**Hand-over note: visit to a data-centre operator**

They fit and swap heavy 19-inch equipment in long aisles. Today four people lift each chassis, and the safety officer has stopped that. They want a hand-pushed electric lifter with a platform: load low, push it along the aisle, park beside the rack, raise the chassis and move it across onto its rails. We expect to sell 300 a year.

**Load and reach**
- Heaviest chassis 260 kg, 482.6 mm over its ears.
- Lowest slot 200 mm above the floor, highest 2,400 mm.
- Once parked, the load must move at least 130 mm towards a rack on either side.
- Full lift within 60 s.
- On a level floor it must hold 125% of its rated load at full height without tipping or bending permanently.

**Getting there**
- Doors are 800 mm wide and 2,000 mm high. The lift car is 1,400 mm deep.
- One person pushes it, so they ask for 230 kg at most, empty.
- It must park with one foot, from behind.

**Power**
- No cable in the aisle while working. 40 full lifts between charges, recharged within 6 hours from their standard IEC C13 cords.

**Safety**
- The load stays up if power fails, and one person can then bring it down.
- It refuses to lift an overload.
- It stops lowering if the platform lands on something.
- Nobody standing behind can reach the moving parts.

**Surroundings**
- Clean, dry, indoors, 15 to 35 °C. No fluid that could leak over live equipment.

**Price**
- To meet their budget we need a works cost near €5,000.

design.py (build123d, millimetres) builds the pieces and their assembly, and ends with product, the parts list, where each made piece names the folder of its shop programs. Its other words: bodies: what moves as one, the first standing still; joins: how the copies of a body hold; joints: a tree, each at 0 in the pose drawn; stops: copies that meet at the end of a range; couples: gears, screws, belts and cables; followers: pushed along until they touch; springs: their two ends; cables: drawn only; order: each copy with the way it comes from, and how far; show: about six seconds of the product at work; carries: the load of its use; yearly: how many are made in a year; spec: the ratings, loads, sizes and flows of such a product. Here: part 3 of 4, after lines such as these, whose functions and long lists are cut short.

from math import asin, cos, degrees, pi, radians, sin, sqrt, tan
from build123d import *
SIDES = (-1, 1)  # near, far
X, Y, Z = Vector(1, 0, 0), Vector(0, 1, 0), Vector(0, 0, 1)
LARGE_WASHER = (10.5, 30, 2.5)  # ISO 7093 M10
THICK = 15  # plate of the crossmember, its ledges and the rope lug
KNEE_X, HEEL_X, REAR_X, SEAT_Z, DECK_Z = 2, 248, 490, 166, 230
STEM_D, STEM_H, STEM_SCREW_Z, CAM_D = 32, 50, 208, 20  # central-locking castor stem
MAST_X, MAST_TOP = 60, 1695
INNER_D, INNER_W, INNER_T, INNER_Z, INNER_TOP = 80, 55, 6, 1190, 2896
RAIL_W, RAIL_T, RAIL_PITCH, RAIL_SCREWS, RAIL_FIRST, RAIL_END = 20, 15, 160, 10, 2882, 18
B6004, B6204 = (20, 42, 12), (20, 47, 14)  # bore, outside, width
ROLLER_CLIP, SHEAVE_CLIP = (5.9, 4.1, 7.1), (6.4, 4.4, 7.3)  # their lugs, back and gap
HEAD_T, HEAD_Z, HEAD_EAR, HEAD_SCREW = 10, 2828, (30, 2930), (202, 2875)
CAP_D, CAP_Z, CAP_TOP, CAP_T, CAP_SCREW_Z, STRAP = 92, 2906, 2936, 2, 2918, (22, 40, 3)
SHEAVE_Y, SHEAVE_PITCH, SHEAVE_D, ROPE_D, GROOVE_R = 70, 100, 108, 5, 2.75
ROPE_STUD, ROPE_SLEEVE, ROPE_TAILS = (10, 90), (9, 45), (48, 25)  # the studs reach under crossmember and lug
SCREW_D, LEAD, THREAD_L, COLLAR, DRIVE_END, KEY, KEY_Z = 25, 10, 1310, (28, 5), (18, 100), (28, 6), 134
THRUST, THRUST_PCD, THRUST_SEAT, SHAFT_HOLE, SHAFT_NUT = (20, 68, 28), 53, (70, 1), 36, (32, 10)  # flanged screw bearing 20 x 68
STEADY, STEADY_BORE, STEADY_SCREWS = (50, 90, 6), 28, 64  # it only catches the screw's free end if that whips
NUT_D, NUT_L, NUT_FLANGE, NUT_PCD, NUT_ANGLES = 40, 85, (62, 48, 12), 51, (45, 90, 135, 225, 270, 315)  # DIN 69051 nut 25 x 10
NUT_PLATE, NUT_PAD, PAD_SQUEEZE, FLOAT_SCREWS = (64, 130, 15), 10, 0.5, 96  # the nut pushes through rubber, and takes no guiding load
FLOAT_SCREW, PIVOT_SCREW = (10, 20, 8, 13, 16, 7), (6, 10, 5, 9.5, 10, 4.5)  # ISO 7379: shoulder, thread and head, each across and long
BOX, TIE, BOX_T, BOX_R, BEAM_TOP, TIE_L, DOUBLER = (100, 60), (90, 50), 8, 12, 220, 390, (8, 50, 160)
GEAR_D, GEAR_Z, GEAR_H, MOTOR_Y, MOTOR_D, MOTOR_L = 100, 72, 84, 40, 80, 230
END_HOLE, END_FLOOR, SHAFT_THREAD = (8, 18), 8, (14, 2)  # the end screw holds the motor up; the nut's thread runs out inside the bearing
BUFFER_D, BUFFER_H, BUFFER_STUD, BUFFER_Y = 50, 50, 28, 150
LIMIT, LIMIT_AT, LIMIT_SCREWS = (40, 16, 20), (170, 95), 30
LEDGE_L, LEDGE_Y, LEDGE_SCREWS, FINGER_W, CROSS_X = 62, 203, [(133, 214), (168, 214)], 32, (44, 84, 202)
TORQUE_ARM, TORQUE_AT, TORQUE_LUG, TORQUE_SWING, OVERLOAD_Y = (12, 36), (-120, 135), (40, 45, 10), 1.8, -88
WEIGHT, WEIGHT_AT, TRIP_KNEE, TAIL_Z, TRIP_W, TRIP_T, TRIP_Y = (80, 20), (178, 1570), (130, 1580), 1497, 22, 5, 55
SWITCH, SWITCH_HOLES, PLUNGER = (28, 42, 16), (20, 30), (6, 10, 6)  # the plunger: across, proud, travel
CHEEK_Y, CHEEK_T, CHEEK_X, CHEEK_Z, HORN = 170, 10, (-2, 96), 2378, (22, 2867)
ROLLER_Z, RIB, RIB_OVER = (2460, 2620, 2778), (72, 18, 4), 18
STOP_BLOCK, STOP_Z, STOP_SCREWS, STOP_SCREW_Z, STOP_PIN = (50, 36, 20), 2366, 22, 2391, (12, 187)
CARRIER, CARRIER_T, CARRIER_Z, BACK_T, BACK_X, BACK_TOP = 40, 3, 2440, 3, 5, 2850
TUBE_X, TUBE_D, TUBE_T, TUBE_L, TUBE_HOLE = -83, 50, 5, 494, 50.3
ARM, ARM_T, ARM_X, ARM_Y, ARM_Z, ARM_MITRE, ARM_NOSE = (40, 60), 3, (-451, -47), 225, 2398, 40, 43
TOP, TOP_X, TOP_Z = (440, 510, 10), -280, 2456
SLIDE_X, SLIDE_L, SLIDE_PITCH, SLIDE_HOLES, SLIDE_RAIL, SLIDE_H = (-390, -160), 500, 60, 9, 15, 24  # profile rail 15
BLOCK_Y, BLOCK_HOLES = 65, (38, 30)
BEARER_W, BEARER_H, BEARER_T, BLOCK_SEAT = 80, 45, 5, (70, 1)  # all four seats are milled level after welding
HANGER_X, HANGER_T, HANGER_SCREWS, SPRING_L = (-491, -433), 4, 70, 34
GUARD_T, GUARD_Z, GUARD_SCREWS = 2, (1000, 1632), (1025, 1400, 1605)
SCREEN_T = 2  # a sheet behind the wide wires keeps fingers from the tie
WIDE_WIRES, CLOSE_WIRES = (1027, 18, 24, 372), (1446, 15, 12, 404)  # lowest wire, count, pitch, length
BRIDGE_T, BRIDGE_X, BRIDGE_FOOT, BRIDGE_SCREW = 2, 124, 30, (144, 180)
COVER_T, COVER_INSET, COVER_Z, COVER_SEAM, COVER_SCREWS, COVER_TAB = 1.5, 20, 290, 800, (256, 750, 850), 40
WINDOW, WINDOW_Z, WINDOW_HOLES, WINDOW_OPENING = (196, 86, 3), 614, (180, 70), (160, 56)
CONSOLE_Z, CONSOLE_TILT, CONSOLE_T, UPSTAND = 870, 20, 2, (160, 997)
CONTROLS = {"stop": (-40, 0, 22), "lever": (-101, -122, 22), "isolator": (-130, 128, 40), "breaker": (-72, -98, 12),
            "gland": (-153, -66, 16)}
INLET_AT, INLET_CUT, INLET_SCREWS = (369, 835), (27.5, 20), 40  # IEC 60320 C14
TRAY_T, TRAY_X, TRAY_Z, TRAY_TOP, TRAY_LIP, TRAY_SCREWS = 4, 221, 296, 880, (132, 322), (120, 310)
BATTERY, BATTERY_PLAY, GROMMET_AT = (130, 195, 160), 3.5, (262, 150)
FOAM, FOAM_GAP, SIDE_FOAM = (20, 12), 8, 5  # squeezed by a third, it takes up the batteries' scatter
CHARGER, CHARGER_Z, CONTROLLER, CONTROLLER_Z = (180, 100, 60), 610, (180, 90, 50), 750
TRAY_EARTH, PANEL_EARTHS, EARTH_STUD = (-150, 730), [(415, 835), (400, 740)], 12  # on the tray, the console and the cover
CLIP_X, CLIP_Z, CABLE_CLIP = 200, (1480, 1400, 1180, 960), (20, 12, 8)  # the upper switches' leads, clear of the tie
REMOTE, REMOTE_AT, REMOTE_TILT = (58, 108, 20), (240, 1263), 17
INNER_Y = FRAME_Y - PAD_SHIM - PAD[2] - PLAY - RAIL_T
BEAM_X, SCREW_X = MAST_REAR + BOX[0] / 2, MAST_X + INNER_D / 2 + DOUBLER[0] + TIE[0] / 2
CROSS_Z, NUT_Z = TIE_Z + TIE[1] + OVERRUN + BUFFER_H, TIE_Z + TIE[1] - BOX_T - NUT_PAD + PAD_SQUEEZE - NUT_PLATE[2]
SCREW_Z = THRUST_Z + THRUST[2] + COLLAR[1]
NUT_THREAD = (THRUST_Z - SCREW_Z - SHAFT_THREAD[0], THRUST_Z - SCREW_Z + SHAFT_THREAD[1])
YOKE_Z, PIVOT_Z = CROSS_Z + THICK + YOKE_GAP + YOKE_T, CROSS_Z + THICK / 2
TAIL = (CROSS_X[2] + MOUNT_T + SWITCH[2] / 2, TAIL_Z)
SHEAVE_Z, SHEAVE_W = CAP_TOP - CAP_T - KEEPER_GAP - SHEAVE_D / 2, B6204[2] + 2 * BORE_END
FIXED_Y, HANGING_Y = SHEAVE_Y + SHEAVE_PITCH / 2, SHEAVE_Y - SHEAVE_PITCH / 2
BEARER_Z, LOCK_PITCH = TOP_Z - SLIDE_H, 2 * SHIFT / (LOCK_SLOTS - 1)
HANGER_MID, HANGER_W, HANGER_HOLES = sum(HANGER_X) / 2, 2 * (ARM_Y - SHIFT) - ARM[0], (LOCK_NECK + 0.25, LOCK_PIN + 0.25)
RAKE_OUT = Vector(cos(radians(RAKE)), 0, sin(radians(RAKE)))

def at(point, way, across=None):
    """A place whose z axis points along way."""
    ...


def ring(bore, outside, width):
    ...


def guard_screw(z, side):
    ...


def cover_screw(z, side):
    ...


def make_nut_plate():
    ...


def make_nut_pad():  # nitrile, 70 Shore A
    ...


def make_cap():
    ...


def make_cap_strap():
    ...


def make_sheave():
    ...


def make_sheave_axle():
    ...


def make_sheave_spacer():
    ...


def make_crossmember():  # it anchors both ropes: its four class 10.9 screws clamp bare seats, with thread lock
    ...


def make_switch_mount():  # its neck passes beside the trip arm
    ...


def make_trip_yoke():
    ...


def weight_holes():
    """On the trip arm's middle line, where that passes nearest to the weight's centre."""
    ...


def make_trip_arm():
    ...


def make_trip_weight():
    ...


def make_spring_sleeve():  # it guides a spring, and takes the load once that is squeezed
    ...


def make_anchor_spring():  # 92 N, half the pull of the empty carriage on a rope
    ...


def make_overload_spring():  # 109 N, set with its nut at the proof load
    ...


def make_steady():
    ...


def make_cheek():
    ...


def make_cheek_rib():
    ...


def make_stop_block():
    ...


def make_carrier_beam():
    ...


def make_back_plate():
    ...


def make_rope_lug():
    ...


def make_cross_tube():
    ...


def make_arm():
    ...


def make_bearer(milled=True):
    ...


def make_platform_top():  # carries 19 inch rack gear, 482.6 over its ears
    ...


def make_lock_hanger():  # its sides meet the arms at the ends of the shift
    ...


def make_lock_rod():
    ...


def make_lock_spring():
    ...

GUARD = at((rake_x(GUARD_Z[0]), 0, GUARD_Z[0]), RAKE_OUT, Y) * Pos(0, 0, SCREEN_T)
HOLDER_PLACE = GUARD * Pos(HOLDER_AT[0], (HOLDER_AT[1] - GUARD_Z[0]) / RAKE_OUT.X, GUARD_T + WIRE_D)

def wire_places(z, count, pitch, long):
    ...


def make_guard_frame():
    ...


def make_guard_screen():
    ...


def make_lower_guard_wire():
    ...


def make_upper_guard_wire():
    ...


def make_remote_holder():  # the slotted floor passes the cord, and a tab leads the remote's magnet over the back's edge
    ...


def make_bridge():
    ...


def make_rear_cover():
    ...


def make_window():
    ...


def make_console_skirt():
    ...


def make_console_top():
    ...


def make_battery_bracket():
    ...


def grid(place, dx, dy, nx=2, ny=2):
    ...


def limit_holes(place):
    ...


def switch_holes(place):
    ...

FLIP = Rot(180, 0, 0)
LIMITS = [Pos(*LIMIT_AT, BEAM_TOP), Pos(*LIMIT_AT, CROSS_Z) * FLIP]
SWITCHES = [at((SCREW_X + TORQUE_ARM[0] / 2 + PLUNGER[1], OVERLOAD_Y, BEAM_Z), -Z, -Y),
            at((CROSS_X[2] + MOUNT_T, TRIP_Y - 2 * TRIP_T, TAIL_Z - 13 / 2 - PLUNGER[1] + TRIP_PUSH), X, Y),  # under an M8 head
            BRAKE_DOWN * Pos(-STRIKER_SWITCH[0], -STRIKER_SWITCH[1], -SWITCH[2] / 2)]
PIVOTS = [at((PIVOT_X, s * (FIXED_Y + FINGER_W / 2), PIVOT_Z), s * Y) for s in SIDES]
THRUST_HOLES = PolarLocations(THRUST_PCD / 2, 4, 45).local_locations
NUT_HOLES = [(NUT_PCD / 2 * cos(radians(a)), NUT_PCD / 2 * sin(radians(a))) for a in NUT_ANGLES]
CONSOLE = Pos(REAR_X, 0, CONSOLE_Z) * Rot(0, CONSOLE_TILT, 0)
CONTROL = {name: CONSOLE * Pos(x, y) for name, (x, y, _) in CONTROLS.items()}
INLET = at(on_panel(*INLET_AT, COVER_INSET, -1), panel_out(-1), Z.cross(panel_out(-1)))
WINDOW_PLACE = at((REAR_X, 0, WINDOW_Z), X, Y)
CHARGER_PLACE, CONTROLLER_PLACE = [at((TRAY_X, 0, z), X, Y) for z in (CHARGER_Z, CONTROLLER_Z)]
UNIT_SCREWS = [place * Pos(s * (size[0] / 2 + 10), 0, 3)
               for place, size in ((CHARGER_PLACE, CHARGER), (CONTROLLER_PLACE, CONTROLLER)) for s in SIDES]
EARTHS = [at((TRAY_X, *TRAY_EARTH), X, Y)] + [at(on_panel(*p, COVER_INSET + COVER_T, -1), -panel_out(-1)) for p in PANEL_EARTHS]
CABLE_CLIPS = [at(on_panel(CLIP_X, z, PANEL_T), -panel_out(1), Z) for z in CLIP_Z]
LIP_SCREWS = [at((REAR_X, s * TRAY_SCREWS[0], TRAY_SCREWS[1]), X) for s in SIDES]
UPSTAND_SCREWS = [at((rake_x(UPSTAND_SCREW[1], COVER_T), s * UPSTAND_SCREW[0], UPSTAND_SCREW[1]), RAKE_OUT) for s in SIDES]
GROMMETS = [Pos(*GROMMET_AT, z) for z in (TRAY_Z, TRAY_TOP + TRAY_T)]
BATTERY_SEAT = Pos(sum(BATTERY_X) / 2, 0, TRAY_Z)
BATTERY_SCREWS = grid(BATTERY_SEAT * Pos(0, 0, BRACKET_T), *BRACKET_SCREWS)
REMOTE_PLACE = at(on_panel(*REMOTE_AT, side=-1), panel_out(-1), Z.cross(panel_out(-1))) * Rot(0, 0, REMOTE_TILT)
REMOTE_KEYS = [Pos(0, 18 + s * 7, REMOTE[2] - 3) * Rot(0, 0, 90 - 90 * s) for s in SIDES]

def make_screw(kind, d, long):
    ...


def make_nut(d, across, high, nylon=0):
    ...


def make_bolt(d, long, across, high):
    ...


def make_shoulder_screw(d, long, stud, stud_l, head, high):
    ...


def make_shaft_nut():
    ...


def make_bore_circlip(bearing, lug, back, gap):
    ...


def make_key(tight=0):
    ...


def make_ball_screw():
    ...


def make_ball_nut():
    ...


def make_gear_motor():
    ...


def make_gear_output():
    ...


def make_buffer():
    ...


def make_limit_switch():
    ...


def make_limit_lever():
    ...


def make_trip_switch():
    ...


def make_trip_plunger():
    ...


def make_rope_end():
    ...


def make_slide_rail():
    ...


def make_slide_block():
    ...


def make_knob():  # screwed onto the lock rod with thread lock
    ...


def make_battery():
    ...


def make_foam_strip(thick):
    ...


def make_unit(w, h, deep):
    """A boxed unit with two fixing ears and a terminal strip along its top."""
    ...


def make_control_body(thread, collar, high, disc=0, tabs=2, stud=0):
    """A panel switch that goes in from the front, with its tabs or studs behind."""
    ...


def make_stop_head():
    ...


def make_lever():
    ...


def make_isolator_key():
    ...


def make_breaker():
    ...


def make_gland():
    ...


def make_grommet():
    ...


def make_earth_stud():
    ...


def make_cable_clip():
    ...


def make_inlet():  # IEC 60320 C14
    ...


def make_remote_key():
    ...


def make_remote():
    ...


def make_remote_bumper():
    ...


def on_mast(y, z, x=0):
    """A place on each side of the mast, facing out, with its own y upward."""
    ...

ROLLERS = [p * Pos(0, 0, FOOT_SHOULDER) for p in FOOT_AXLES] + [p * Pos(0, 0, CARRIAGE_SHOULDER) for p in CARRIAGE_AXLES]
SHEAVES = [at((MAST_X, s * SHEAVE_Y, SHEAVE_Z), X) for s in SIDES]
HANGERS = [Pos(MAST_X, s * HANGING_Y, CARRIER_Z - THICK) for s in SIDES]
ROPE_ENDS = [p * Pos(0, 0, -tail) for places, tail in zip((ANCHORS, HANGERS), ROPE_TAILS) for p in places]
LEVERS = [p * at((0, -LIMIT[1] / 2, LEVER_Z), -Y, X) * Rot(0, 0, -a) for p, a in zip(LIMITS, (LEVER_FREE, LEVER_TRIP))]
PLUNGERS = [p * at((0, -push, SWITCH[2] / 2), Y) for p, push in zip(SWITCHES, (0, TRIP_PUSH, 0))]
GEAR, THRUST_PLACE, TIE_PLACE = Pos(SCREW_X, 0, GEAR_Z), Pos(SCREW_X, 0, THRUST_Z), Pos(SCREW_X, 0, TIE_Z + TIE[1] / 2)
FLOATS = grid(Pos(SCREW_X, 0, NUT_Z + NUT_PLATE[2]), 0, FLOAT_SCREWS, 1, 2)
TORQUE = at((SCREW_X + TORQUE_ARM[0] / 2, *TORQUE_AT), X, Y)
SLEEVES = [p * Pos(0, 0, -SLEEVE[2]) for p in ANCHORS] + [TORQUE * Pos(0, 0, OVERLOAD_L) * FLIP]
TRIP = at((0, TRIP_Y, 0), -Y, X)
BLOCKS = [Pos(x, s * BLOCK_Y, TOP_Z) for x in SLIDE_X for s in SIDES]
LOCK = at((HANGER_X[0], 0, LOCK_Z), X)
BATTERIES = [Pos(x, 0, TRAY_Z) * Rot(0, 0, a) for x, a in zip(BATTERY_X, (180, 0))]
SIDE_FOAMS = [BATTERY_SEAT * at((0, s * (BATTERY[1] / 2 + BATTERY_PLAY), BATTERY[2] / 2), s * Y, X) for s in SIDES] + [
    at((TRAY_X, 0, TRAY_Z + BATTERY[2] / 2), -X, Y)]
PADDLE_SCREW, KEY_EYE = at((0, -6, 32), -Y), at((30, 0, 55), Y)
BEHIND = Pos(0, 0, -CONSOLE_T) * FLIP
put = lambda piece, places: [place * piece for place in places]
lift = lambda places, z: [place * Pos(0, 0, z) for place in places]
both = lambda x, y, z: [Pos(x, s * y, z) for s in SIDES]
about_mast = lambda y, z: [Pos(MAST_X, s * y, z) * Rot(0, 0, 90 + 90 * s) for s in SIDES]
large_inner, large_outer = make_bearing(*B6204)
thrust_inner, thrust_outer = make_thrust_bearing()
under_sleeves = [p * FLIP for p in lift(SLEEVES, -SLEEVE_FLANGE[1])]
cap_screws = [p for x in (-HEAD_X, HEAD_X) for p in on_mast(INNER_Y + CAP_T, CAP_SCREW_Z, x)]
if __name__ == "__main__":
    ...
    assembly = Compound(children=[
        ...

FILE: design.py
        *put(make_screw("button", 10, 16), [at((MAST_X + e * INNER_D / 2, s * HEAD_SCREW[0], HEAD_SCREW[1]), e * X) for e in SIDES for s in SIDES]),  # Head screw, thread lock
        *put(make_sheave_axle(), SHEAVES),  # Sheave axle
        *put(make_sheave(), SHEAVES),  # Sheave
        *put(large_inner, lift(SHEAVES, -B6204[2] / 2)),  # Sheave bearing inner
        *put(large_outer, lift(SHEAVES, -B6204[2] / 2)),  # Sheave bearing outer
        *put(make_bore_circlip(B6204, *SHEAVE_CLIP), lift(SHEAVES, B6204[2] / 2)),  # Sheave circlip
        *put(make_sheave_spacer(), [p * FLIP for p in lift(SHEAVES, -B6204[2] / 2)]),  # Sheave spacer
        Pos(MAST_X, 0, CAP_TOP) * make_cap(),  # Cap-1
        *put(make_cap_strap(), [p * Rot(0, 0, -90) for p in about_mast(INNER_Y + CAP_T, CAP_TOP)]),  # Cap strap
        *put(make_screw("socket", 5, 10), cap_screws),  # Cap screw

        *put(make_rope_end(), ROPE_ENDS),  # Rope end
        *put(make_nut(10, 16, 8.4), under_sleeves[:2] + lift(under_sleeves[:2], 8.4) + lift(HANGERS, THICK) + lift(HANGERS, -8.4)),  # Rope nut

        THRUST_PLACE * thrust_outer,  # Thrust bearing outer-1
        THRUST_PLACE * thrust_inner,  # Thrust bearing inner-1

        *put(make_screw("socket", 6, 35), [THRUST_PLACE * p for p in lift(THRUST_HOLES, THRUST[2])]),  # Bearing screw, thread lock
        THRUST_PLACE * FLIP * make_shaft_nut(),  # Shaft nut-1
        Pos(SCREW_X, 0, SCREW_Z) * make_ball_screw(),  # Ball screw-1
        Pos(SCREW_X, 0, NUT_Z) * make_ball_nut(),  # Ball nut-1
        Pos(SCREW_X, 0, NUT_Z) * make_nut_plate(),  # Nut plate-1
        Pos(SCREW_X, 0, NUT_Z + NUT_PLATE[2]) * make_nut_pad(),  # Nut pad-1
        *put(make_screw("socket", 6, 25), [Pos(SCREW_X + x, y, NUT_Z - NUT_FLANGE[2]) * FLIP for x, y in NUT_HOLES]),  # Nut screw, thread lock
        *put(ring(*LARGE_WASHER), lift(FLOATS, FLOAT_SCREW[1] - LARGE_WASHER[2])),  # Float washer
        *put(make_shoulder_screw(*FLOAT_SCREW), FLOATS),  # Float screw
        Pos(0, 0, CROSS_Z) * make_crossmember(),  # Crossmember-1
        *put(make_screw("socket", 10, 30), [p for x, y in LEDGE_SCREWS for p in both(x, y, CROSS_Z + THICK)]),  # Crossmember screw
        Pos(SCREW_X, 0, CROSS_Z + THICK) * make_steady(),  # Steady-1
        *put(make_screw("button", 6, 20), both(SCREW_X, STEADY_SCREWS / 2, CROSS_Z + THICK + STEADY[2])),  # Steady screw, thread lock
        Pos(SCREW_X, 0, SCREW_Z) * make_key(),  # Key-1
        GEAR * make_gear_motor(),  # Gear motor-1
        GEAR * make_gear_output(),  # Gear motor output-1
        Pos(SCREW_X, 0, DRIVE_END[1] - END_FLOOR) * FLIP * make_screw("socket", 8, 20),  # End screw, thread lock-1
        *put(make_buffer(), both(SCREW_X, BUFFER_Y, BEAM_TOP) + [p * FLIP for p in both(SCREW_X, BUFFER_Y, CROSS_Z)]),  # Buffer
        *put(make_limit_switch(), LIMITS),  # Limit switch
        *put(make_limit_lever(), LEVERS),  # Limit switch lever
        *put(make_screw("socket", 4, 25), [p for m in lift(LIMITS, LIMIT[2]) for p in limit_holes(m)]),  # Limit screw

        TORQUE * Pos(0, 0, -TORQUE_ARM[0] - TORQUE_LUG[2]) * FLIP * make_bolt(10, 70, 16, 6.4),  # Torque bolt, thread lock-1
        TORQUE * make_overload_spring(),  # Overload spring-1
        *put(make_anchor_spring(), SLEEVES[:2]),  # Anchor spring
        *put(make_spring_sleeve(), SLEEVES),  # Spring sleeve
        *put(make_nut(10, 16, 8.4, nylon=3), both(MAST_X, FIXED_Y, YOKE_Z) + under_sleeves[2:]),  # Trip nut
        make_trip_yoke(),  # Trip yoke-1
        *put(make_shoulder_screw(*PIVOT_SCREW), PIVOTS),  # Pivot screw
        TRIP * make_trip_arm(),  # Trip arm-1
        TRIP * Pos(*WEIGHT_AT) * make_trip_weight(),  # Trip weight-1
        *put(make_screw("button", 5, 16), [TRIP * Pos(p + TRIP_T * Z) for p in weight_holes()]),  # Weight screw, thread lock
        TRIP * Pos(*TAIL, TRIP_T) * make_screw("socket", 8, 12),  # Striker screw, thread lock-1
        SWITCHES[1] * make_switch_mount(),  # Switch mount-1
        *put(make_trip_switch(), SWITCHES),  # Trip switch
        *put(make_trip_plunger(), PLUNGERS),  # Trip switch plunger
        *put(make_screw("socket", 4, 20), [p for m in lift(SWITCHES, SWITCH[2]) for p in switch_holes(m)]),  # Switch screw, thread lock

        *put(make_cheek(), both(0, CHEEK_Y - CHEEK_T / 2, 0)),  # Cheek
        Pos(CHEEK_X[0] + CARRIER / 2, 0, CARRIER_Z + CARRIER / 2) * make_carrier_beam(),  # Carrier beam-1
        Pos(BACK_X, 0, CARRIER_Z + CARRIER) * make_back_plate(),  # Back plate-1
        *put(make_cheek_rib(), [at((BACK_X + BACK_T, s * (CHEEK_Y - CHEEK_T), z + RIB_OVER), -s * Z, X) for z in ROLLER_Z[1:] for s in SIDES]),  # Cheek rib
        Pos(MAST_X, 0, CARRIER_Z - THICK) * make_rope_lug(),  # Rope lug-1
        at((TUBE_X, -TUBE_L / 2, ARM_Z), Y) * make_cross_tube(),  # Cross tube-1
        *put(make_arm(), both(TUBE_X, ARM_Y, ARM_Z)),  # Arm
        *put(make_bearer(), [Pos(x, 0, BEARER_Z) for x in SLIDE_X]),  # Bearer
        *put(make_stop_block(), on_mast(CHEEK_Y, STOP_Z + STOP_BLOCK[1] / 2)),  # Stop block
        *put(make_screw("button", 6, 20), [p * FLIP for m in on_mast(CHEEK_Y - CHEEK_T, STOP_SCREW_Z) for p in grid(m, STOP_SCREWS, 0, 2, 1)]),  # Stop screw
        *put(make_slide_block(), BLOCKS),  # Slide block
        *put(make_screw("socket", 5, 12), [p * FLIP for m in lift(BLOCKS, BLOCK_SEAT[1] - SLIDE_H - BEARER_T) for p in grid(m, *BLOCK_HOLES)]),  # Block screw
        *put(make_slide_rail(), [Pos(x, 0, TOP_Z) for x in SLIDE_X]),  # Slide rail
        *put(make_screw("socket", 4, 16), [p * FLIP for x in SLIDE_X for p in grid(Pos(x, 0, TOP_Z - SLIDE_RAIL + 5.3), 0, SLIDE_PITCH, 1, SLIDE_HOLES)]),  # Slide screw
        Pos(TOP_X, 0, TOP_Z) * make_platform_top(),  # Platform top-1
        Pos(HANGER_MID, 0, TOP_Z) * make_lock_hanger(),  # Lock hanger-1
        *put(make_screw("button", 6, 12), [p * FLIP for p in grid(Pos(HANGER_MID, 0, TOP_Z - HANGER_T), 0, HANGER_SCREWS, 1, 2)]),  # Hanger screw, thread lock
        LOCK * make_lock_rod(),  # Lock rod-1
        LOCK * Pos(0, 0, HANGER_T) * make_lock_spring(),  # Lock spring-1
        LOCK * FLIP * make_knob(),  # Lock knob-1

        make_bridge(),  # Bridge-1
        *put(make_screw("button", 5, 10), both(*BRIDGE_SCREW, CROSS_Z + THICK + BRIDGE_T)),  # Bridge screw
        GUARD * Pos(0, 0, -SCREEN_T) * make_guard_screen(),  # Guard screen-1
        GUARD * make_guard_frame(),  # Guard frame-1
        *put(make_lower_guard_wire(), wire_places(*WIDE_WIRES)),  # Lower guard wire
        *put(make_upper_guard_wire(), wire_places(*CLOSE_WIRES)),  # Upper guard wire
        HOLDER_PLACE * make_remote_holder(),  # Remote holder-1
        *put(make_screw("button", 4, 10), [at(guard_screw(z, s), RAKE_OUT) for z in GUARD_SCREWS for s in SIDES]),  # Guard screw
        make_rear_cover(),  # Rear cover-1
        *put(make_screw("button", 4, 8), [at(cover_screw(z, s), RAKE_OUT) for z in COVER_SCREWS for s in SIDES] + UPSTAND_SCREWS + LIP_SCREWS),  # Cover screw
        WINDOW_PLACE * make_window(),  # Window-1
        *put(make_screw("button", 4, 10), grid(WINDOW_PLACE * Pos(0, 0, WINDOW[2]), *WINDOW_HOLES)),  # Window screw
        *put(make_nut(4, 7, 3.2), grid(WINDOW_PLACE * Pos(0, 0, -COVER_T - 3.2), *WINDOW_HOLES)),  # Window nut
        make_console_skirt(),  # Console skirt-1
        make_console_top(),  # Console top-1

        *put(make_battery(), BATTERIES),  # Battery
        *put(make_battery_bracket(), [BATTERY_SEAT * Rot(0, 0, 90 * s) for s in SIDES]),  # Battery bracket
        *put(make_foam_strip(FOAM[1]), [BATTERY_SEAT * Pos(0, s * (BATTERY[1] / 2 - FOAM[0]), BATTERY[2] + FOAM_GAP) for s in SIDES]),  # Foam strip
        *put(make_foam_strip(SIDE_FOAM), SIDE_FOAMS),  # Side foam
        *put(make_screw("button", 4, 8), BATTERY_SCREWS),  # Bracket screw
        CHARGER_PLACE * make_unit(*CHARGER),  # Charger-1
        CONTROLLER_PLACE * make_unit(*CONTROLLER),  # Controller-1
        *put(make_screw("button", 4, 8), UNIT_SCREWS),  # Unit screw, thread lock
        *put(make_earth_stud(), EARTHS),  # Earth stud
        *put(ring(5.3, 10, 1), lift(EARTHS, 1)),  # Earth terminal
        *put(ring(5.3, 10, 1), lift(EARTHS, 2)),  # Toothed washer
        *put(make_nut(5, 8, 4.7), lift(EARTHS, 3)),  # Earth nut
        *put(make_cable_clip(), CABLE_CLIPS),  # Cable clip
        *put(make_grommet(), GROMMETS),  # Grommet
        CONTROL["stop"] * make_control_body(22, 28, 14, 60),  # Emergency stop-1

        CONTROL["stop"] * make_stop_head(),  # Emergency stop head-1
        CONTROL["lever"] * make_control_body(22, 26, 10, tabs=3),  # Lever switch-1
        CONTROL["lever"] * make_lever(),  # Lever switch paddle-1
        CONTROL["lever"] * PADDLE_SCREW * make_screw("button", 4, 8),  # Paddle screw-1
        *put(make_nut(22, 26, 2.5), [CONTROL[name] * BEHIND for name in ("stop", "lever")]),  # Switch nut
        CONTROL["isolator"] * make_control_body(40, 44, 8, stud=8),  # Isolator-1
        CONTROL["isolator"] * make_isolator_key(),  # Isolator key-1
        CONTROL["isolator"] * BEHIND * make_nut(40, 46, 5),  # Isolator nut-1
        CONTROL["breaker"] * Pos(0, 0, -CONSOLE_T) * make_breaker(),  # Circuit breaker-1
        CONTROL["breaker"] * make_nut(12, 15, 2.5),  # Breaker nut-1
        CONTROL["gland"] * make_gland(),  # Cord gland-1
        CONTROL["gland"] * BEHIND * make_nut(16, 19, 2.8),  # Gland nut-1
        INLET * make_inlet(),  # Mains inlet-1
        *put(make_screw("sunk", 3, 10), grid(INLET * Pos(0, 0, 3), INLET_SCREWS, 0, 2, 1)),  # Inlet screw
        *put(make_nut(3, 5.5, 2.4), grid(INLET * Pos(0, 0, -COVER_T - 2.4), INLET_SCREWS, 0, 2, 1)),  # Inlet nut
        REMOTE_PLACE * make_remote(),  # Remote-1
        REMOTE_PLACE * make_remote_bumper(),  # Remote bumper-1
        *put(make_remote_key(), [REMOTE_PLACE * p for p in REMOTE_KEYS]),  # Remote key
    ])


def copies(name, *numbers):
    """Names of the copies 1 to n, or first to last."""
    return [f"{name}-{k}" for k in range(numbers[0] if len(numbers) > 1 else 1, numbers[-1] + 1)]


def made(material, finish, *names, **more):
    return {name: {"folder": name.lower().replace(" ", "_"), "material": material, "finish": finish, **more} for name in names}


def standard(part, *names, finish="zinc steel"):
    return {name: {"bought": part, "finish": finish} for name in names}


def unit(part, *members):
    return {name: {"bought": part, "material": material, "finish": finish, "grams": grams, **({"threads": threads} if threads else {})}
            for name, material, finish, grams, *threads in members}


def thread(male, d, pitch, z0, z1, x=0, y=0):
    return {"male": male, "d": d, "pitch": pitch, "from": [x, y, z0], "to": [x, y, z1]}


def axis_of(place):
    return Plane(place).z_dir


def joint(name, kind, on, place, span=None, **more):
    return {"name": name, "type": kind, "on": on, "moves": name, "at": place.position, "axis": axis_of(place),
            **({"range": span} if span else {}), **more}


def step(pieces, way=None, travel=40, **more):
    pieces = [pieces] if isinstance(pieces, str) else pieces
    return {"put": pieces, **({"from": way, "travel": travel} if way else {}), **more}


def each_side(name, way=Y, travel=40, each=1):
    """The near copies from the near side, then the far ones from the far side."""
    return [step(copies(name, k * each + 1, k * each + each), s * way, travel) for k, s in enumerate(SIDES)]


def group(name, steps, way=None, travel=40, **more):
    return [{"group": name, "steps": steps}, step("@" + name, way, travel, **more)]


def roller_steps(k):
    out, axle, roller = axis_of(ROLLERS[k - 1]), AXLE_NAMES[k - 1], ROLLER_NAMES[k - 1]
    bearing = [f"Roller bearing outer-{k}", f"Roller bearing inner-{k}"]
    wheel = group(f"roller {k}", [step(roller), step(bearing, out), step(f"Roller circlip-{k}", out)], out, 40)
    ends = [step(name, out) for name in (f"Circlip-{k}", f"Button shim-{k}", BUTTON_NAMES[k - 1])]
    return group(f"axle {k}", [step(axle), *wheel, *ends], out, 60) + [step(f"Axle washer-{k}", -out), step(f"Axle nut-{k}", -out)]


def earth_steps(k):
    return [step(f"{name}-{k}", axis_of(EARTHS[k - 1]), 20) for name in ("Earth terminal", "Toothed washer", "Earth nut")]


def cable(d, finish, *points, body="frame"):
    """A cable through points, or through (body, point) pairs."""
    on = [p if isinstance(p, tuple) and isinstance(p[0], str) else (body, p) for p in points]
    places = [p.position if isinstance(p, Location) else Vector(p) for _, p in on]
    ways = [(b - a).normalized() for a, b in zip(places[:1] + places, places[1:] + places[-1:])]
    return {"d": d, "finish": finish, "through": [[name, p, way] for (name, _), p, way in zip(on, places, ways)]}

def rope(k, side):  # bought with both ends swaged on, and laid over its sheave before the cap goes on
    (fixed, hanging), r = [(p * Pos(0, 0, ROPE_STUD[1] + ROPE_SLEEVE[1])).position for p in ROPE_ENDS[k - 1::2]], SHEAVE_PITCH / 2
    over = [["mast", [MAST_X, side * (SHEAVE_Y + r * cos(a)), SHEAVE_Z + r * sin(a)], [0, -side * sin(a), cos(a)]]
            for a in (n * pi / 4 for n in range(5))]
    return {"d": ROPE_D, "finish": "blackened steel", "through": [[f"anchor {k}", fixed, Z], *over, ["carriage", hanging, -Z]]}


def wiring():
    # Each lead ends in an insulated receptacle, ring or ferrule, which is left out
    post = lambda k, s: BATTERIES[k] * Pos(BATTERY[0] / 2 - 20, s * 75, BATTERY[2] + 8)
    up = lambda place, z=30: place * Pos(0, 0, z)
    tab = lambda name, s: [CONTROL[name] * (Pos(s * 8, 0, -44 - z) if name == "breaker" else Pos(0, s * CONTROLS[name][2] / 4, -53 - z))
                           for z in ((8, 20) if name == "isolator" else (0, 12))]
    strip = lambda place, size, y: [place * Pos(y, size[1] / 2 + z, size[2] / 2) for z in (20, 8)]
    control, charge = lambda y: strip(CONTROLLER_PLACE, CONTROLLER, y), lambda y: strip(CHARGER_PLACE, CHARGER, y)
    pin = lambda x, y: [INLET * Pos(x, y, -z) for z in (25, 45)]
    riser = lambda y, *heights: [(TRAY_X + 75, y, z) for z in heights]
    eye = lambda n, k, *heights: [GROMMETS[n] * Rot(0, 0, 45 * k) * Pos(6, 0, z) for z in heights]
    floor = lambda k: eye(0, k, -25, 25, 530) + control(70 - 7 * k)
    panel = lambda k, clips: [*[p * Pos(z, 0, CABLE_CLIP[1] / 2) * Rot(90 * k, 0, 0) * Pos(0, 2) for p in clips for z in (10, -10)],
                              *eye(1, 2 * k, 20, -20), *control(14 - 4 * k)]
    motor = lambda x, y: [("motor", (SCREW_X + x, MOTOR_Y + y, GEAR_Z + MOTOR_D + z)) for z in (-2, 40)]
    limit = lambda n, y: [LIMITS[n] * Pos(LIMIT[0] / 2 + x, y, LIMIT[2] / 2) for x in (0, 7)]
    switch = lambda n, x, out=20: [SWITCHES[n] * Pos(x, -SWITCH[1] - y, SWITCH[2] / 2) for y in (0, out)]
    earth = lambda k, turn: [EARTHS[k] * Rot(0, 0, turn) * Pos(0, *p) for p in ((14, 25), (5, 1.5))]
    red, black, green = "red rubber", "black rubber", "green rubber"
    return [
        cable(6, red, post(0, 1), up(post(0, 1)), *riser(-110, 560, 780), *tab("breaker", -1)[::-1]),
        cable(6, red, *tab("breaker", 1), (380, 60, 825), *tab("isolator", -1)[::-1]),
        cable(6, red, *tab("isolator", 1), *control(80)),
        cable(6, black, post(0, -1), up(post(0, -1)), up(post(1, 1)), post(1, 1)),
        cable(6, black, post(1, -1), up(post(1, -1)), *riser(-125, 600, 800), *control(-66)),
        *[cable(d, colour, *motor(x, y), *floor(k))
          for k, (d, colour, x, y) in enumerate([(5, red, 150, -8), (5, black, 150, 8), (2.5, red, 195, -6), (2.5, black, 195, 6)])],
        # The lower limit and the slack-rope switch each block lowering; the upper limit, overload and brake switches each block lifting
        *[cable(2.5, black, *limit(0, 4 * s), (225, LIMIT_AT[1] + 4 * s, 235), *floor(4 + k)) for k, s in enumerate(SIDES)],
        cable(2.5, black, *switch(0, -4), *floor(6)),
        cable(2.5, black, *switch(0, 4), (300, -170, 185), *switch(2, 4, 8)[::-1]),  # overload and brake switches in series
        cable(2.5, black, *switch(2, -4, 8), (340, -170, 212), *floor(7)),
        *[cable(2.5, black, *limit(1, 4 * s), *[(CLIP_X - 3, y, CROSS_Z - 10 + 2 * s) for y in (125, 195)], *panel(k, CABLE_CLIPS))
          for k, s in enumerate(SIDES)],
        *[cable(2.5, black, *switch(1, 4 * s), (TAIL[0], 200, 1420 + 2 * s), *panel(2 + k, CABLE_CLIPS[1:])) for k, s in enumerate(SIDES)],
        *[cable(2.5, black, *tab("stop", s), *control(2 * s - 6)) for s in SIDES],
        *[cable(2.5, black, *tab("lever", s), *control(4 * s - 18)) for s in (-1, 0, 1)],
        cable(3, "brown rubber", *pin(-7, -2), *riser(-100, 720), *charge(-75)),  # IEC 60320: line is left, facing the inlet with earth up
        cable(3, "blue rubber", *pin(7, -2), *riser(-106, 715), *charge(-82)),
        cable(3, green, *pin(0, 2), *earth(0, 0)),
        cable(3, green, *earth(0, 90)[::-1], (330, -130, 790), *earth(1, 0)),
        cable(3, green, *earth(0, 180)[::-1], (290, -140, 620), (360, -135, 620), *earth(2, 0)),  # slack, to set the cover down
        cable(3, green, *earth(0, 270)[::-1], *charge(-68)),
        cable(4.5, red, *charge(75)[::-1], *riser(100, 700, 800), *tab("isolator", -1)[::-1]),
        cable(4.5, black, *charge(-55)[::-1], *riser(-90, 700, 810), *control(-58)),
        cable(2.5, black, *charge(-45)[::-1], *riser(-82, 700, 815), *control(-46)),  # no lifting while it charges
    ]


def key_tether():
    place = CONTROL["isolator"]
    return cable(1.5, "bright steel", ("isolator", place * KEY_EYE), *[place * Pos(x, 8, z) for x, z in ((42, 35), (38, 10), (21, 4))])


def remote_cord():
    start = REMOTE_PLACE * Pos(0, -REMOTE[1] / 2, REMOTE[2] / 2)
    coil = [(302, -228, 1110), (345, -215, 1030), (385, -200, 985), (402, -165, 1005), (396, -125, 1030), (368, -85, 995)]
    inside = ([CONTROL["gland"] * Pos(0, 0, z) for z in (45, 25, -25)]
              + [CONTROLLER_PLACE * Pos(-34, CONTROLLER[1] / 2 + z, CONTROLLER[2] / 2) for z in (30, 8)])
    path, turns = Edge.make_spline([Vector(p) for p in coil]), 40
    helix = [(path.location_at(k / (4 * turns)) * Pos(6 * cos(k * pi / 2), 6 * sin(k * pi / 2))).position for k in range(4 * turns + 1)]
    return cable(4.5, "black rubber", start, start * Pos(0, -30), *helix, *inside)


STEEL, PLATE, BLACK, DARK = "mild steel S235", "structural steel S355", "#1c1c1c paint", "blackened steel"
FRONT_CASTOR_UNIT = "swivel castor, plate 100 x 85, 100 x 38 polyurethane on aluminium, 300 kg"
REAR_CASTOR_UNIT = "central-locking stem castor with detent cam, total and direction lock, 125 x 38 polyurethane on aluminium, 300 kg"
ROLLER_NAMES = copies("Foot roller", 2) + copies("Carriage roller", 6)
AXLE_NAMES = copies("Foot axle", 2) + copies("Carriage axle", 6)
BUTTON_NAMES = copies("Foot button", 2) + copies("Carriage button", 6)
CASTORS = [(f"{end} {side}", end.title(), k + 1) for end in ("front", "rear") for k, side in enumerate(("near", "far"))]
TURNS = 360 / LEAD  # degrees of the screw for each mm of the mast
WIRES = copies("Lower guard wire", WIDE_WIRES[1]) + copies("Upper guard wire", CLOSE_WIRES[1])
COVERED = [f"Slide screw-{k}" for k in (4, 6, 13, 15)]  # under the blocks
CONSOLE_UP = axis_of(CONSOLE)
on_axles = lambda first, last: [c for name in ("Roller bearing inner", "Circlip", "Button shim", "Axle washer", "Axle nut")
                                for c in copies(name, first, last)] + BUTTON_NAMES[first - 1:last]

product = {
    "name": "Electric heavy-duty server lifter",
    "yearly": 300,
    "pieces": {
        **made(STEEL, BLACK, "Outer upright", "Castor socket", "Deck", "Battery tray", "Handle", "Pad plate", "Cap strap", "Back plate",
               "Bearer", "Lock hanger", "Cheek rib", "Torque lug", "Switch mount", "Trip yoke", "Trip arm"),
        **made(PLATE, BLACK, "Drive beam", "Side web", "Near leg shell", "Far leg shell", "Near haunch shell", "Far haunch shell", "Toe",
               "Near side panel", "Far side panel", "Inner upright", "Lower tie", "Doubler", "Stop pin", "Crossmember", "Cheek",
               "Carrier beam", "Rope lug", "Cross tube", "Arm", "Ledge", "Head plate", "Stop block", "Lower guard wire",
               "Upper guard wire"),
        **made("steel DC01", BLACK, "Cap", "Bridge", "Guard frame", "Remote holder", "Rear cover", "Console skirt", "Console top",
               "Battery bracket"),
        **made(PLATE, "#d8201c paint", "Brake hub", "Brake loop", "Brake striker"),
        **made("steel C45", "zinc steel", "Guide rail", "Brake shaft", "Guide axle", "Sheave axle", "Sheave spacer", "Sheave", "Lock rod"),
        **made(PLATE, "zinc steel", "Nut plate", "Spring sleeve"),
        **made(STEEL, "zinc steel", "Trip weight"),
        **made("steel DC01", "zinc steel", "Pad shim"),
        **made("rubber", "black rubber", "Nut pad"),
        **made("PC", "#1c1c1c plastic", "Guard screen"),  # smoke-tinted
        **made("alloy steel 42CrMo4", "zinc steel", "Foot axle", "Carriage axle"),
        **made("steel C45", "blackened steel", "Foot roller", "Carriage roller"),
        **made("acetal (POM)", "black plastic", "Side pad", "Foot button", "Carriage button"),
        **made("phosphor bronze", "bronze", "Steady"),
        **made("aluminium 6061-T6", "#b9b6aa anodised aluminium", "Platform top"),
        **made("acrylic", "clear", "Window"),
        **made("spring steel", "zinc steel", "Lock spring", "Anchor spring", "Overload spring"),

        **standard("ISO7380 M10x16", "Head screw, thread lock", finish=DARK), **standard("ISO4762 M5x10", "Cap screw", finish=DARK),
        **standard("ISO4762 M10x20", "Guide screw, thread lock", finish=DARK),
        **standard("ISO7380 M5x10", "Pad plate screw", "Bridge screw", finish=DARK),
        **standard("ISO7380 M4x10", "Window screw", "Guard screw", finish=DARK),
        **standard("ISO7380 M5x16", "Weight screw, thread lock", finish=DARK),
        **standard("ISO7380 M4x8", "Cover screw", "Bracket screw", "Unit screw, thread lock"),
        **standard("ISO7380 M6x10", "Blanking screw"), **standard("ISO7089 M6", "Blanking washer"),
        **standard("ISO4762 M8x30", "Stem screw"), **standard("ISO4762 M10x30", "Crossmember screw"),
        **standard("ISO4762 M6x35", "Bearing screw, thread lock"),
        **standard("ISO4762 M8x20", "End screw, thread lock"), **standard("ISO7380 M8x12", "Castor screw, thread lock"),
        **standard("ISO4026 M6x10", "Hub screw, thread lock"), **standard("ISO10642 M6x20", "Rail screw, thread lock"),
        **standard("ISO10642 M4x14", "Pad screw"), **standard("ISO4762 M6x25", "Nut screw, thread lock"),
        **standard("ISO4762 M4x25", "Limit screw"), **standard("ISO4762 M4x20", "Switch screw, thread lock"),
        **standard("ISO4017 M10x70", "Torque bolt, thread lock"), **standard("ISO4762 M8x12", "Striker screw, thread lock"),
        **standard("ISO7040 M10", "Trip nut"), **standard("ISO7380 M4x8", "Paddle screw"),
        **standard("ISO7380 M6x20", "Stop screw", "Steady screw, thread lock"), **standard("ISO7380 M6x12", "Hanger screw, thread lock"),
        **standard("ISO4762 M5x12", "Block screw"), **standard("ISO4762 M4x16", "Slide screw"), **standard("ISO10642 M3x10", "Inlet screw"),
        **standard("ISO4032 M3", "Inlet nut"), **standard("ISO4032 M4", "Window nut"), **standard("ISO4032 M5", "Earth nut"),
        **standard("ISO4032 M10", "Rope nut"), **standard("ISO7040 M12", "Axle nut"), **standard("ISO7089 M12", "Axle washer"),
        **standard("BEARING 6004", "Roller bearing inner", "Roller bearing outer", finish="ground steel"),
        **standard("BEARING 6204", "Sheave bearing inner", "Sheave bearing outer", finish="ground steel"),
        **unit("shaft circlip DIN 471 20 x 1.2, groove 19 x 1.3", ("Circlip", "spring steel", "blackened steel", 1.3)),
        **unit("shaft circlip DIN 471 15 x 1, groove 14.3 x 1.1", ("Guide circlip", "spring steel", "blackened steel", 0.7)),
        **unit("shim ring 10 x 16 x 0.5, steel, DIN 988", ("Button shim", "steel", "bright steel", 0.5)),
        **unit("large or penny washer ISO7093 M10, 30 x 2.5, zinc steel", ("Float washer", "steel", "zinc steel", 12)),
        **unit("large or penny washer ISO7093 M10, 30 x 2.5, black steel", ("Guide washer", "steel", DARK, 12)),
        **unit("shoulder screw 10 x 20, M8, ISO 7379, 12.9", ("Float screw", "steel", DARK, 27, thread(True, 8, 1.25, 0, -FLOAT_SCREW[3]))),
        **unit("shoulder screw 6 x 10, M5, ISO 7379, 12.9", ("Pivot screw", "steel", DARK, 6, thread(True, 5, 0.8, 0, -PIVOT_SCREW[3]))),
        **unit("bore circlip DIN 472 42 x 1.75, groove 44.5 x 1.85", ("Roller circlip", "spring steel", "blackened steel", 5.4)),
        **unit("bore circlip DIN 472 47 x 1.75, groove 49.5 x 1.85", ("Sheave circlip", "spring steel", "blackened steel", 6.5)),
        **unit("round-ended key DIN 6885, 6 x 6 x 28", ("Key", "steel C45", "bright steel", 7.5)),
        **unit("track roller bearing LR5202, 15 x 40 x 15.9", ("Track roller inner", "bearing steel", "ground steel", 30),
               ("Track roller outer", "bearing steel", "ground steel", 80)),
        **unit("sealed double-direction angular contact screw bearing ZKLF 20 x 68 x 28 2RS, for screw mounting, 26 kN",
               ("Thrust bearing inner", "bearing steel", "ground steel", 130),
               ("Thrust bearing outer", "bearing steel", "ground steel", 480)),
        **unit("slotted self-locking bearing nut M20 x 1, 32 x 10",
               ("Shaft nut", "steel", DARK, 35, thread(False, THRUST[0], 1, 0, SHAFT_NUT[1]))),
        **unit(FRONT_CASTOR_UNIT, ("Front castor plate", "steel", "zinc steel", 360), ("Front castor fork", "steel", "zinc steel", 450),
               ("Front wheel centre", "aluminium", "aluminium", 220), ("Front wheel tread", "polyurethane", "#8a5632 plastic", 130)),
        **unit(REAR_CASTOR_UNIT, ("Rear castor stem", "steel", "zinc steel", 380,
                                  {"male": False, "d": 8, "pitch": 1.25, "from": [0, -16, STEM_SCREW_Z - SEAT_Z],
                                   "to": [0, 16, STEM_SCREW_Z - SEAT_Z]}),
               ("Rear castor cam", "steel", "zinc steel", 30), ("Rear castor fork", "steel", "zinc steel", 660),
               ("Rear wheel centre", "aluminium", "aluminium", 380), ("Rear wheel tread", "polyurethane", "#8a5632 plastic", 170)),
        **unit("ball screw and nut 25 x 10, thread 1310 long, end machined, 29 kN",
               ("Ball screw", "bearing steel", "bright steel", 5000, thread(True, SCREW_D, LEAD, 0, THREAD_L),
                thread(True, THRUST[0], 1, *NUT_THREAD),
                thread(False, END_HOLE[0], 1.25, DRIVE_END[1] - SCREW_Z, DRIVE_END[1] - SCREW_Z + END_HOLE[1])),
               ("Ball nut", "bearing steel", "grey steel", 570, thread(False, SCREW_D, LEAD, -NUT_FLANGE[2], NUT_L - NUT_FLANGE[2]))),
        **unit("worm gear motor 24 V 500 W, 22 N m at 150 rpm, stall torque 90 N m, hollow shaft 18, torque arm, suppressed, "
               "spring-applied brake holding 40 N m, with hand release and hexagon tail",
               ("Gear motor", "aluminium", "grey paint", 6500), ("Gear motor output", "steel", "bright steel", 300)),
        **unit("rubber stop buffer 50 x 50, stud M10 x 28",
               ("Buffer", "rubber", "black rubber", 150, thread(True, 10, 1.5, 0, -BUFFER_STUD))),
        **unit("roller lever limit switch, 1 NC, 24 V 3 A, trips at 8 of its 65 degrees", ("Limit switch", "PA6", "black plastic", 40),
               ("Limit switch lever", "steel", "bright steel", 15)),
        **unit("plunger switch, 1 NO and 1 NC, 24 V 3 A, 3 N, trips at 1 of its 6 mm travel", ("Trip switch", "PA6", "yellow plastic", 40),
               ("Trip switch plunger", "hardened steel", "bright steel", 4)),
        **unit("swaged threaded end M10 of a 5 mm 7 x 19 steel lifting rope, 16 kN",
               ("Rope end", "steel", "zinc steel", 75, thread(True, 10, 1.5, 0, ROPE_STUD[1]))),
        **unit("profile rail and carriage 15, flanged, 500 long, 11.4 kN", ("Slide rail", "bearing steel", "ground steel", 725),
               ("Slide block", "bearing steel", "grey steel", 170,
                *[thread(False, 5, 0.8, -SLIDE_H, 8.9 - SLIDE_H, p.position.X, p.position.Y) for p in grid(Pos(), *BLOCK_HOLES)])),
        **unit("tapered pull knob 30 x 58, M8 insert", ("Lock knob", "PA6", "black plastic", 45, thread(False, 8, 1.25, 0, 18))),
        **unit("sealed lead-acid battery 12 V 33 Ah", ("Battery", "ABS", "dark grey plastic", 10200)),
        **unit("battery charger 230 V to 24 V 8 A, 240 W, with input and output fuse and drive inhibit",
               ("Charger", "aluminium", "aluminium", 1100)),
        **unit("DC motor controller 24 V 40 A, with main contactor, ramps, 28 A current limit, brake output and low-battery cut-off",
               ("Controller", "aluminium", "black paint", 600)),
        **unit("serrated lock washer DIN 6798 A, M5", ("Toothed washer", "spring steel", "zinc steel", 0.4)),
        **unit("self-adhesive foam strip 20 x 12", ("Foam strip", "foam", "black rubber", 3)),
        **unit("self-adhesive foam strip 20 x 5", ("Side foam", "foam", "black rubber", 1)),
        **unit("ring terminal M5", ("Earth terminal", "copper", "tin", 0.5)),  # the tray's stud takes four, one a lead
        **unit("weld stud M5 x 12, ISO 13918 PT, steel 4.8, copper plated",
               ("Earth stud", STEEL, "copper plated steel", 1.6, thread(True, 5, 0.8, 2, EARTH_STUD))),
        **unit("self-adhesive cable clip 20 x 20, for 8 mm", ("Cable clip", "PA6", "black plastic", 1.5)),
        **unit("rubber grommet for a 25 mm hole, 25 x 19, 4 mm panel", ("Grommet", "rubber", "black rubber", 3)),
        **unit("emergency stop button 22 mm, 36 mm head, twist release, 1 NC",
               ("Emergency stop", "PA6", "yellow plastic", 40, thread(True, 22, 1.5, -14, 0)),
               ("Emergency stop head", "PA6", "red plastic", 14)),
        **unit("paddle switch 22 mm, up-off-down, spring return, 24 V 3 A",
               ("Lever switch", "PA6", "black plastic", 40, thread(True, 22, 1.5, -14, 0)),
               ("Lever switch paddle", "PA6", "yellow plastic", 12,
                {"male": False, "d": 4, "pitch": 0.7, "from": PADDLE_SCREW.position, "to": PADDLE_SCREW.position + 9 * Y})),

        **unit("battery isolator switch 24 V 100 A, M8 studs, with key and detent",
               ("Isolator", "PA6", "black plastic", 110, thread(True, 40, 1.5, -14, 0)), ("Isolator key", "PA6", "red plastic", 12)),
        **unit("thermal circuit breaker (resettable fuse) 30 A 32 V",
               ("Circuit breaker", "PA6", "black plastic", 20, thread(True, 12, 1, 0, 7))),
        **unit("panel nut M22x1.5", ("Switch nut", "PA6", "black plastic", 0.6, thread(False, 22, 1.5, 0, 2.5))),
        **unit("panel nut M40x1.5", ("Isolator nut", "PA6", "black plastic", 3.3, thread(False, 40, 1.5, 0, 5))),
        **unit("panel nut M12x1", ("Breaker nut", "PA6", "black plastic", 0.25, thread(False, 12, 1, 0, 2.5))),
        **unit("gland nut M16x1.5", ("Gland nut", "PA6", "black plastic", 0.4, thread(False, 16, 1.5, 0, 2.8))),
        **unit("nylon cable gland M16x1.5 that grips a 4.5 to 10 cord",
               ("Cord gland", "PA6", "black plastic", 8, thread(True, 16, 1.5, -8, 0))),
        **unit("IEC appliance inlet C14, 10 A, screwed, 6.3 mm tabs", ("Mains inlet", "PA6", "black plastic", 12)),
        **unit("corded hand control, two hold-to-run keys, 24 V, 60 N magnet in its back", ("Remote", "ABS", "black plastic", 90),
               ("Remote bumper", "ABS", "light grey plastic", 25), ("Remote key", "ABS", "light grey plastic", 1)),
    },
    "bodies": {
        "frame": ["Drive beam-1"],
        "screw": ["Ball screw-1", "Key-1", "Gear motor output-1", "Thrust bearing inner-1", "Shaft nut-1", "End screw, thread lock-1"],
        "motor": ["Gear motor-1"],
        "mast": ["Lower tie-1", "Ball nut-1", "Nut plate-1", "Nut pad-1", "Cap-1", *copies("Rail screw, thread lock", 2 * RAIL_SCREWS),
                 *copies("Nut screw, thread lock", 6), *copies("Head screw, thread lock", 4), *copies("Cap screw", 4), *on_axles(1, 2),
                 *[c for name in ("Inner upright", "Doubler", "Guide rail", "Stop pin", "Foot axle", "Head plate", "Sheave axle",
                                  "Sheave bearing inner", "Sheave spacer", "Cap strap", "Float washer", "Float screw")
                   for c in copies(name, 2)]],
        "carriage": ["Carrier beam-1", "Back plate-1", "Rope lug-1", "Cross tube-1", *copies("Carriage axle", 6), *on_axles(3, 8),
                     *copies("Stop screw", 4), *copies("Slide block", 4), *copies("Cheek rib", 4),
                     *copies("Block screw", 16), *copies("Rope end", 3, 4), *copies("Rope nut", 5, 8),
                     *[c for name in ("Cheek", "Arm", "Bearer", "Stop block") for c in copies(name, 2)]],
        "shift": ["Platform top-1", "Lock hanger-1", "Lock spring-1", *copies("Slide rail", 2), *copies("Slide screw", 2 * SLIDE_HOLES),
                  *copies("Hanger screw, thread lock", 2)],
        "lock": ["Lock rod-1", "Lock knob-1"],
        "brake": ["Brake shaft-1", "Brake loop-1", "Brake striker-1", *copies("Brake hub", 2), *copies("Hub screw, thread lock", 2),
                  *copies("Rear castor cam", 2)],
        **{f"roller {k}": [name, f"Roller bearing outer-{k}", f"Roller circlip-{k}"] for k, name in enumerate(ROLLER_NAMES, 1)},
        **{f"track roller {k}": [f"Track roller outer-{k}"] for k in range(1, 5)},
        **{f"sheave {k}": [f"Sheave-{k}", f"Sheave bearing outer-{k}", f"Sheave circlip-{k}"] for k in (1, 2)},
        **{f"{name} swivel": [f"{end} castor fork-{k}"] for name, end, k in CASTORS},
        **{f"{name} wheel": [f"{end} wheel centre-{k}", f"{end} wheel tread-{k}"] for name, end, k in CASTORS},
        **{f"anchor {k}": [f"Rope end-{k}", f"Trip nut-{k}", f"Spring sleeve-{k}", f"Rope nut-{k}", f"Rope nut-{k + 2}"] for k in (1, 2)},
        "trip": ["Trip yoke-1", "Trip arm-1", "Trip weight-1", "Striker screw, thread lock-1", *copies("Weight screw, thread lock", 2)],
        "lower limit": ["Limit switch lever-1"], "upper limit": ["Limit switch lever-2"],
        "overload switch": ["Trip switch plunger-1"], "slack switch": ["Trip switch plunger-2"],
        "brake switch": ["Trip switch plunger-3"],
        "stop button": ["Emergency stop head-1"], "paddle": ["Lever switch paddle-1", "Paddle screw-1"], "isolator": ["Isolator key-1"],
    },
    "joins": [
        # MIG fillets, and TIG on thin sheet; the knees are butt welds, the stop pins plug welds, the wires resistance welds
        *[[a, b, "weld"] for k, side in ((1, "Near"), (2, "Far"))
          for leg, haunch, panel, web in [[f"{side} {n}-1" for n in ("leg shell", "haunch shell", "side panel")] + [f"Side web-{k}"]]
          for a, b in [("Drive beam-1", f"Outer upright-{k}"), ("Drive beam-1", web), (f"Outer upright-{k}", web),
                       (f"Castor socket-{k}", web), (leg, web), (haunch, web), (leg, haunch), (f"Deck-{k}", web), (f"Deck-{k}", haunch),
                       (f"Toe-{k}", web), (f"Toe-{k}", leg), (panel, f"Outer upright-{k}"), (panel, f"Deck-{k}"),
                       (panel, "Battery tray-1"), (panel, f"Ledge-{k}"), (f"Ledge-{k}", f"Outer upright-{k}"), (panel, f"Handle-{k}"),
                       ("Brake loop-1", f"Brake hub-{k}"), ("Cap-1", f"Cap strap-{k}"), ("Lower tie-1", f"Doubler-{k}"),
                       (f"Doubler-{k}", f"Inner upright-{k}"), (f"Stop pin-{k}", f"Inner upright-{k}"),
                       (f"Cheek-{k}", "Carrier beam-1"), (f"Cheek-{k}", "Back plate-1"), (f"Cheek-{k}", "Cross tube-1"),
                       (f"Arm-{k}", "Cross tube-1"), (f"Arm-{k}", "Bearer-1"), (f"Arm-{k}", "Bearer-2")]],
        ["Rope lug-1", "Carrier beam-1", "weld"], ["Back plate-1", "Carrier beam-1", "weld"], ["Console top-1", "Console skirt-1", "weld"],
        ["Brake striker-1", "Brake hub-1", "weld"],
        ["Torque lug-1", "Drive beam-1", "weld"], ["Switch mount-1", "Crossmember-1", "weld"], ["Trip arm-1", "Trip yoke-1", "weld"],
        *[[rib, plate, "weld"] for k, rib in enumerate(copies("Cheek rib", 4)) for plate in (f"Cheek-{k % 2 + 1}", "Back plate-1")],
        *[[f"Earth stud-{k}", sheet, "weld"] for k, sheet in enumerate(("Battery tray-1", "Console skirt-1", "Rear cover-1"), 1)],
        *[[wire, "Guard frame-1", "weld"] for wire in WIRES], *[["Remote holder-1", wire, "weld"] for wire in WIRES[7:9]],

        *[[a, b, "press"] for k, (roller, axle) in enumerate(zip(ROLLER_NAMES, AXLE_NAMES), 1)
          for a, b in [(roller, f"Roller bearing outer-{k}"), (axle, f"Roller bearing inner-{k}"), (axle, BUTTON_NAMES[k - 1])]],
        *[[f"Circlip-{k}", axle, "snap"] for k, axle in enumerate(AXLE_NAMES, 1)],
        *[[f"Roller circlip-{k}", roller, "snap"] for k, roller in enumerate(ROLLER_NAMES, 1)],
        *[[f"Sheave circlip-{k}", f"Sheave-{k}", "snap"] for k in (1, 2)],
        *[[axle, f"{'Inner upright' if k < 2 else 'Cheek'}-{k % 2 + 1}", "press"] for k, axle in enumerate(AXLE_NAMES)],
        *[[f"{name}-{k}", f"Guide axle-{k}", how] for k in range(1, 5)
          for name, how in (("Track roller inner", "press"), ("Guide circlip", "snap"))],
        *[[f"{a}-{k}", f"{b}-{k}", "press"] for k in (1, 2)
          for a, b in [("Sheave", "Sheave bearing outer"), ("Sheave axle", "Sheave bearing inner")]],
        # Bearing seats are transition fits: shoulders, circlips and the shaft nut hold the rings
        ["Thrust bearing inner-1", "Ball screw-1", "press"], ["Key-1", "Ball screw-1", "press"],
        *[[grommet, "Battery tray-1", "snap"] for grommet in copies("Grommet", 2)], ["Remote-1", "Near side panel-1", "magnet"],
        *[[f"{foam}-{k}", f"Battery bracket-{k}", "glue"] for foam in ("Foam strip", "Side foam") for k in (1, 2)],
        ["Side foam-3", "Battery tray-1", "glue"],
        *[[clip, "Far side panel-1", "glue"] for clip in copies("Cable clip", len(CLIP_Z))],
    ],
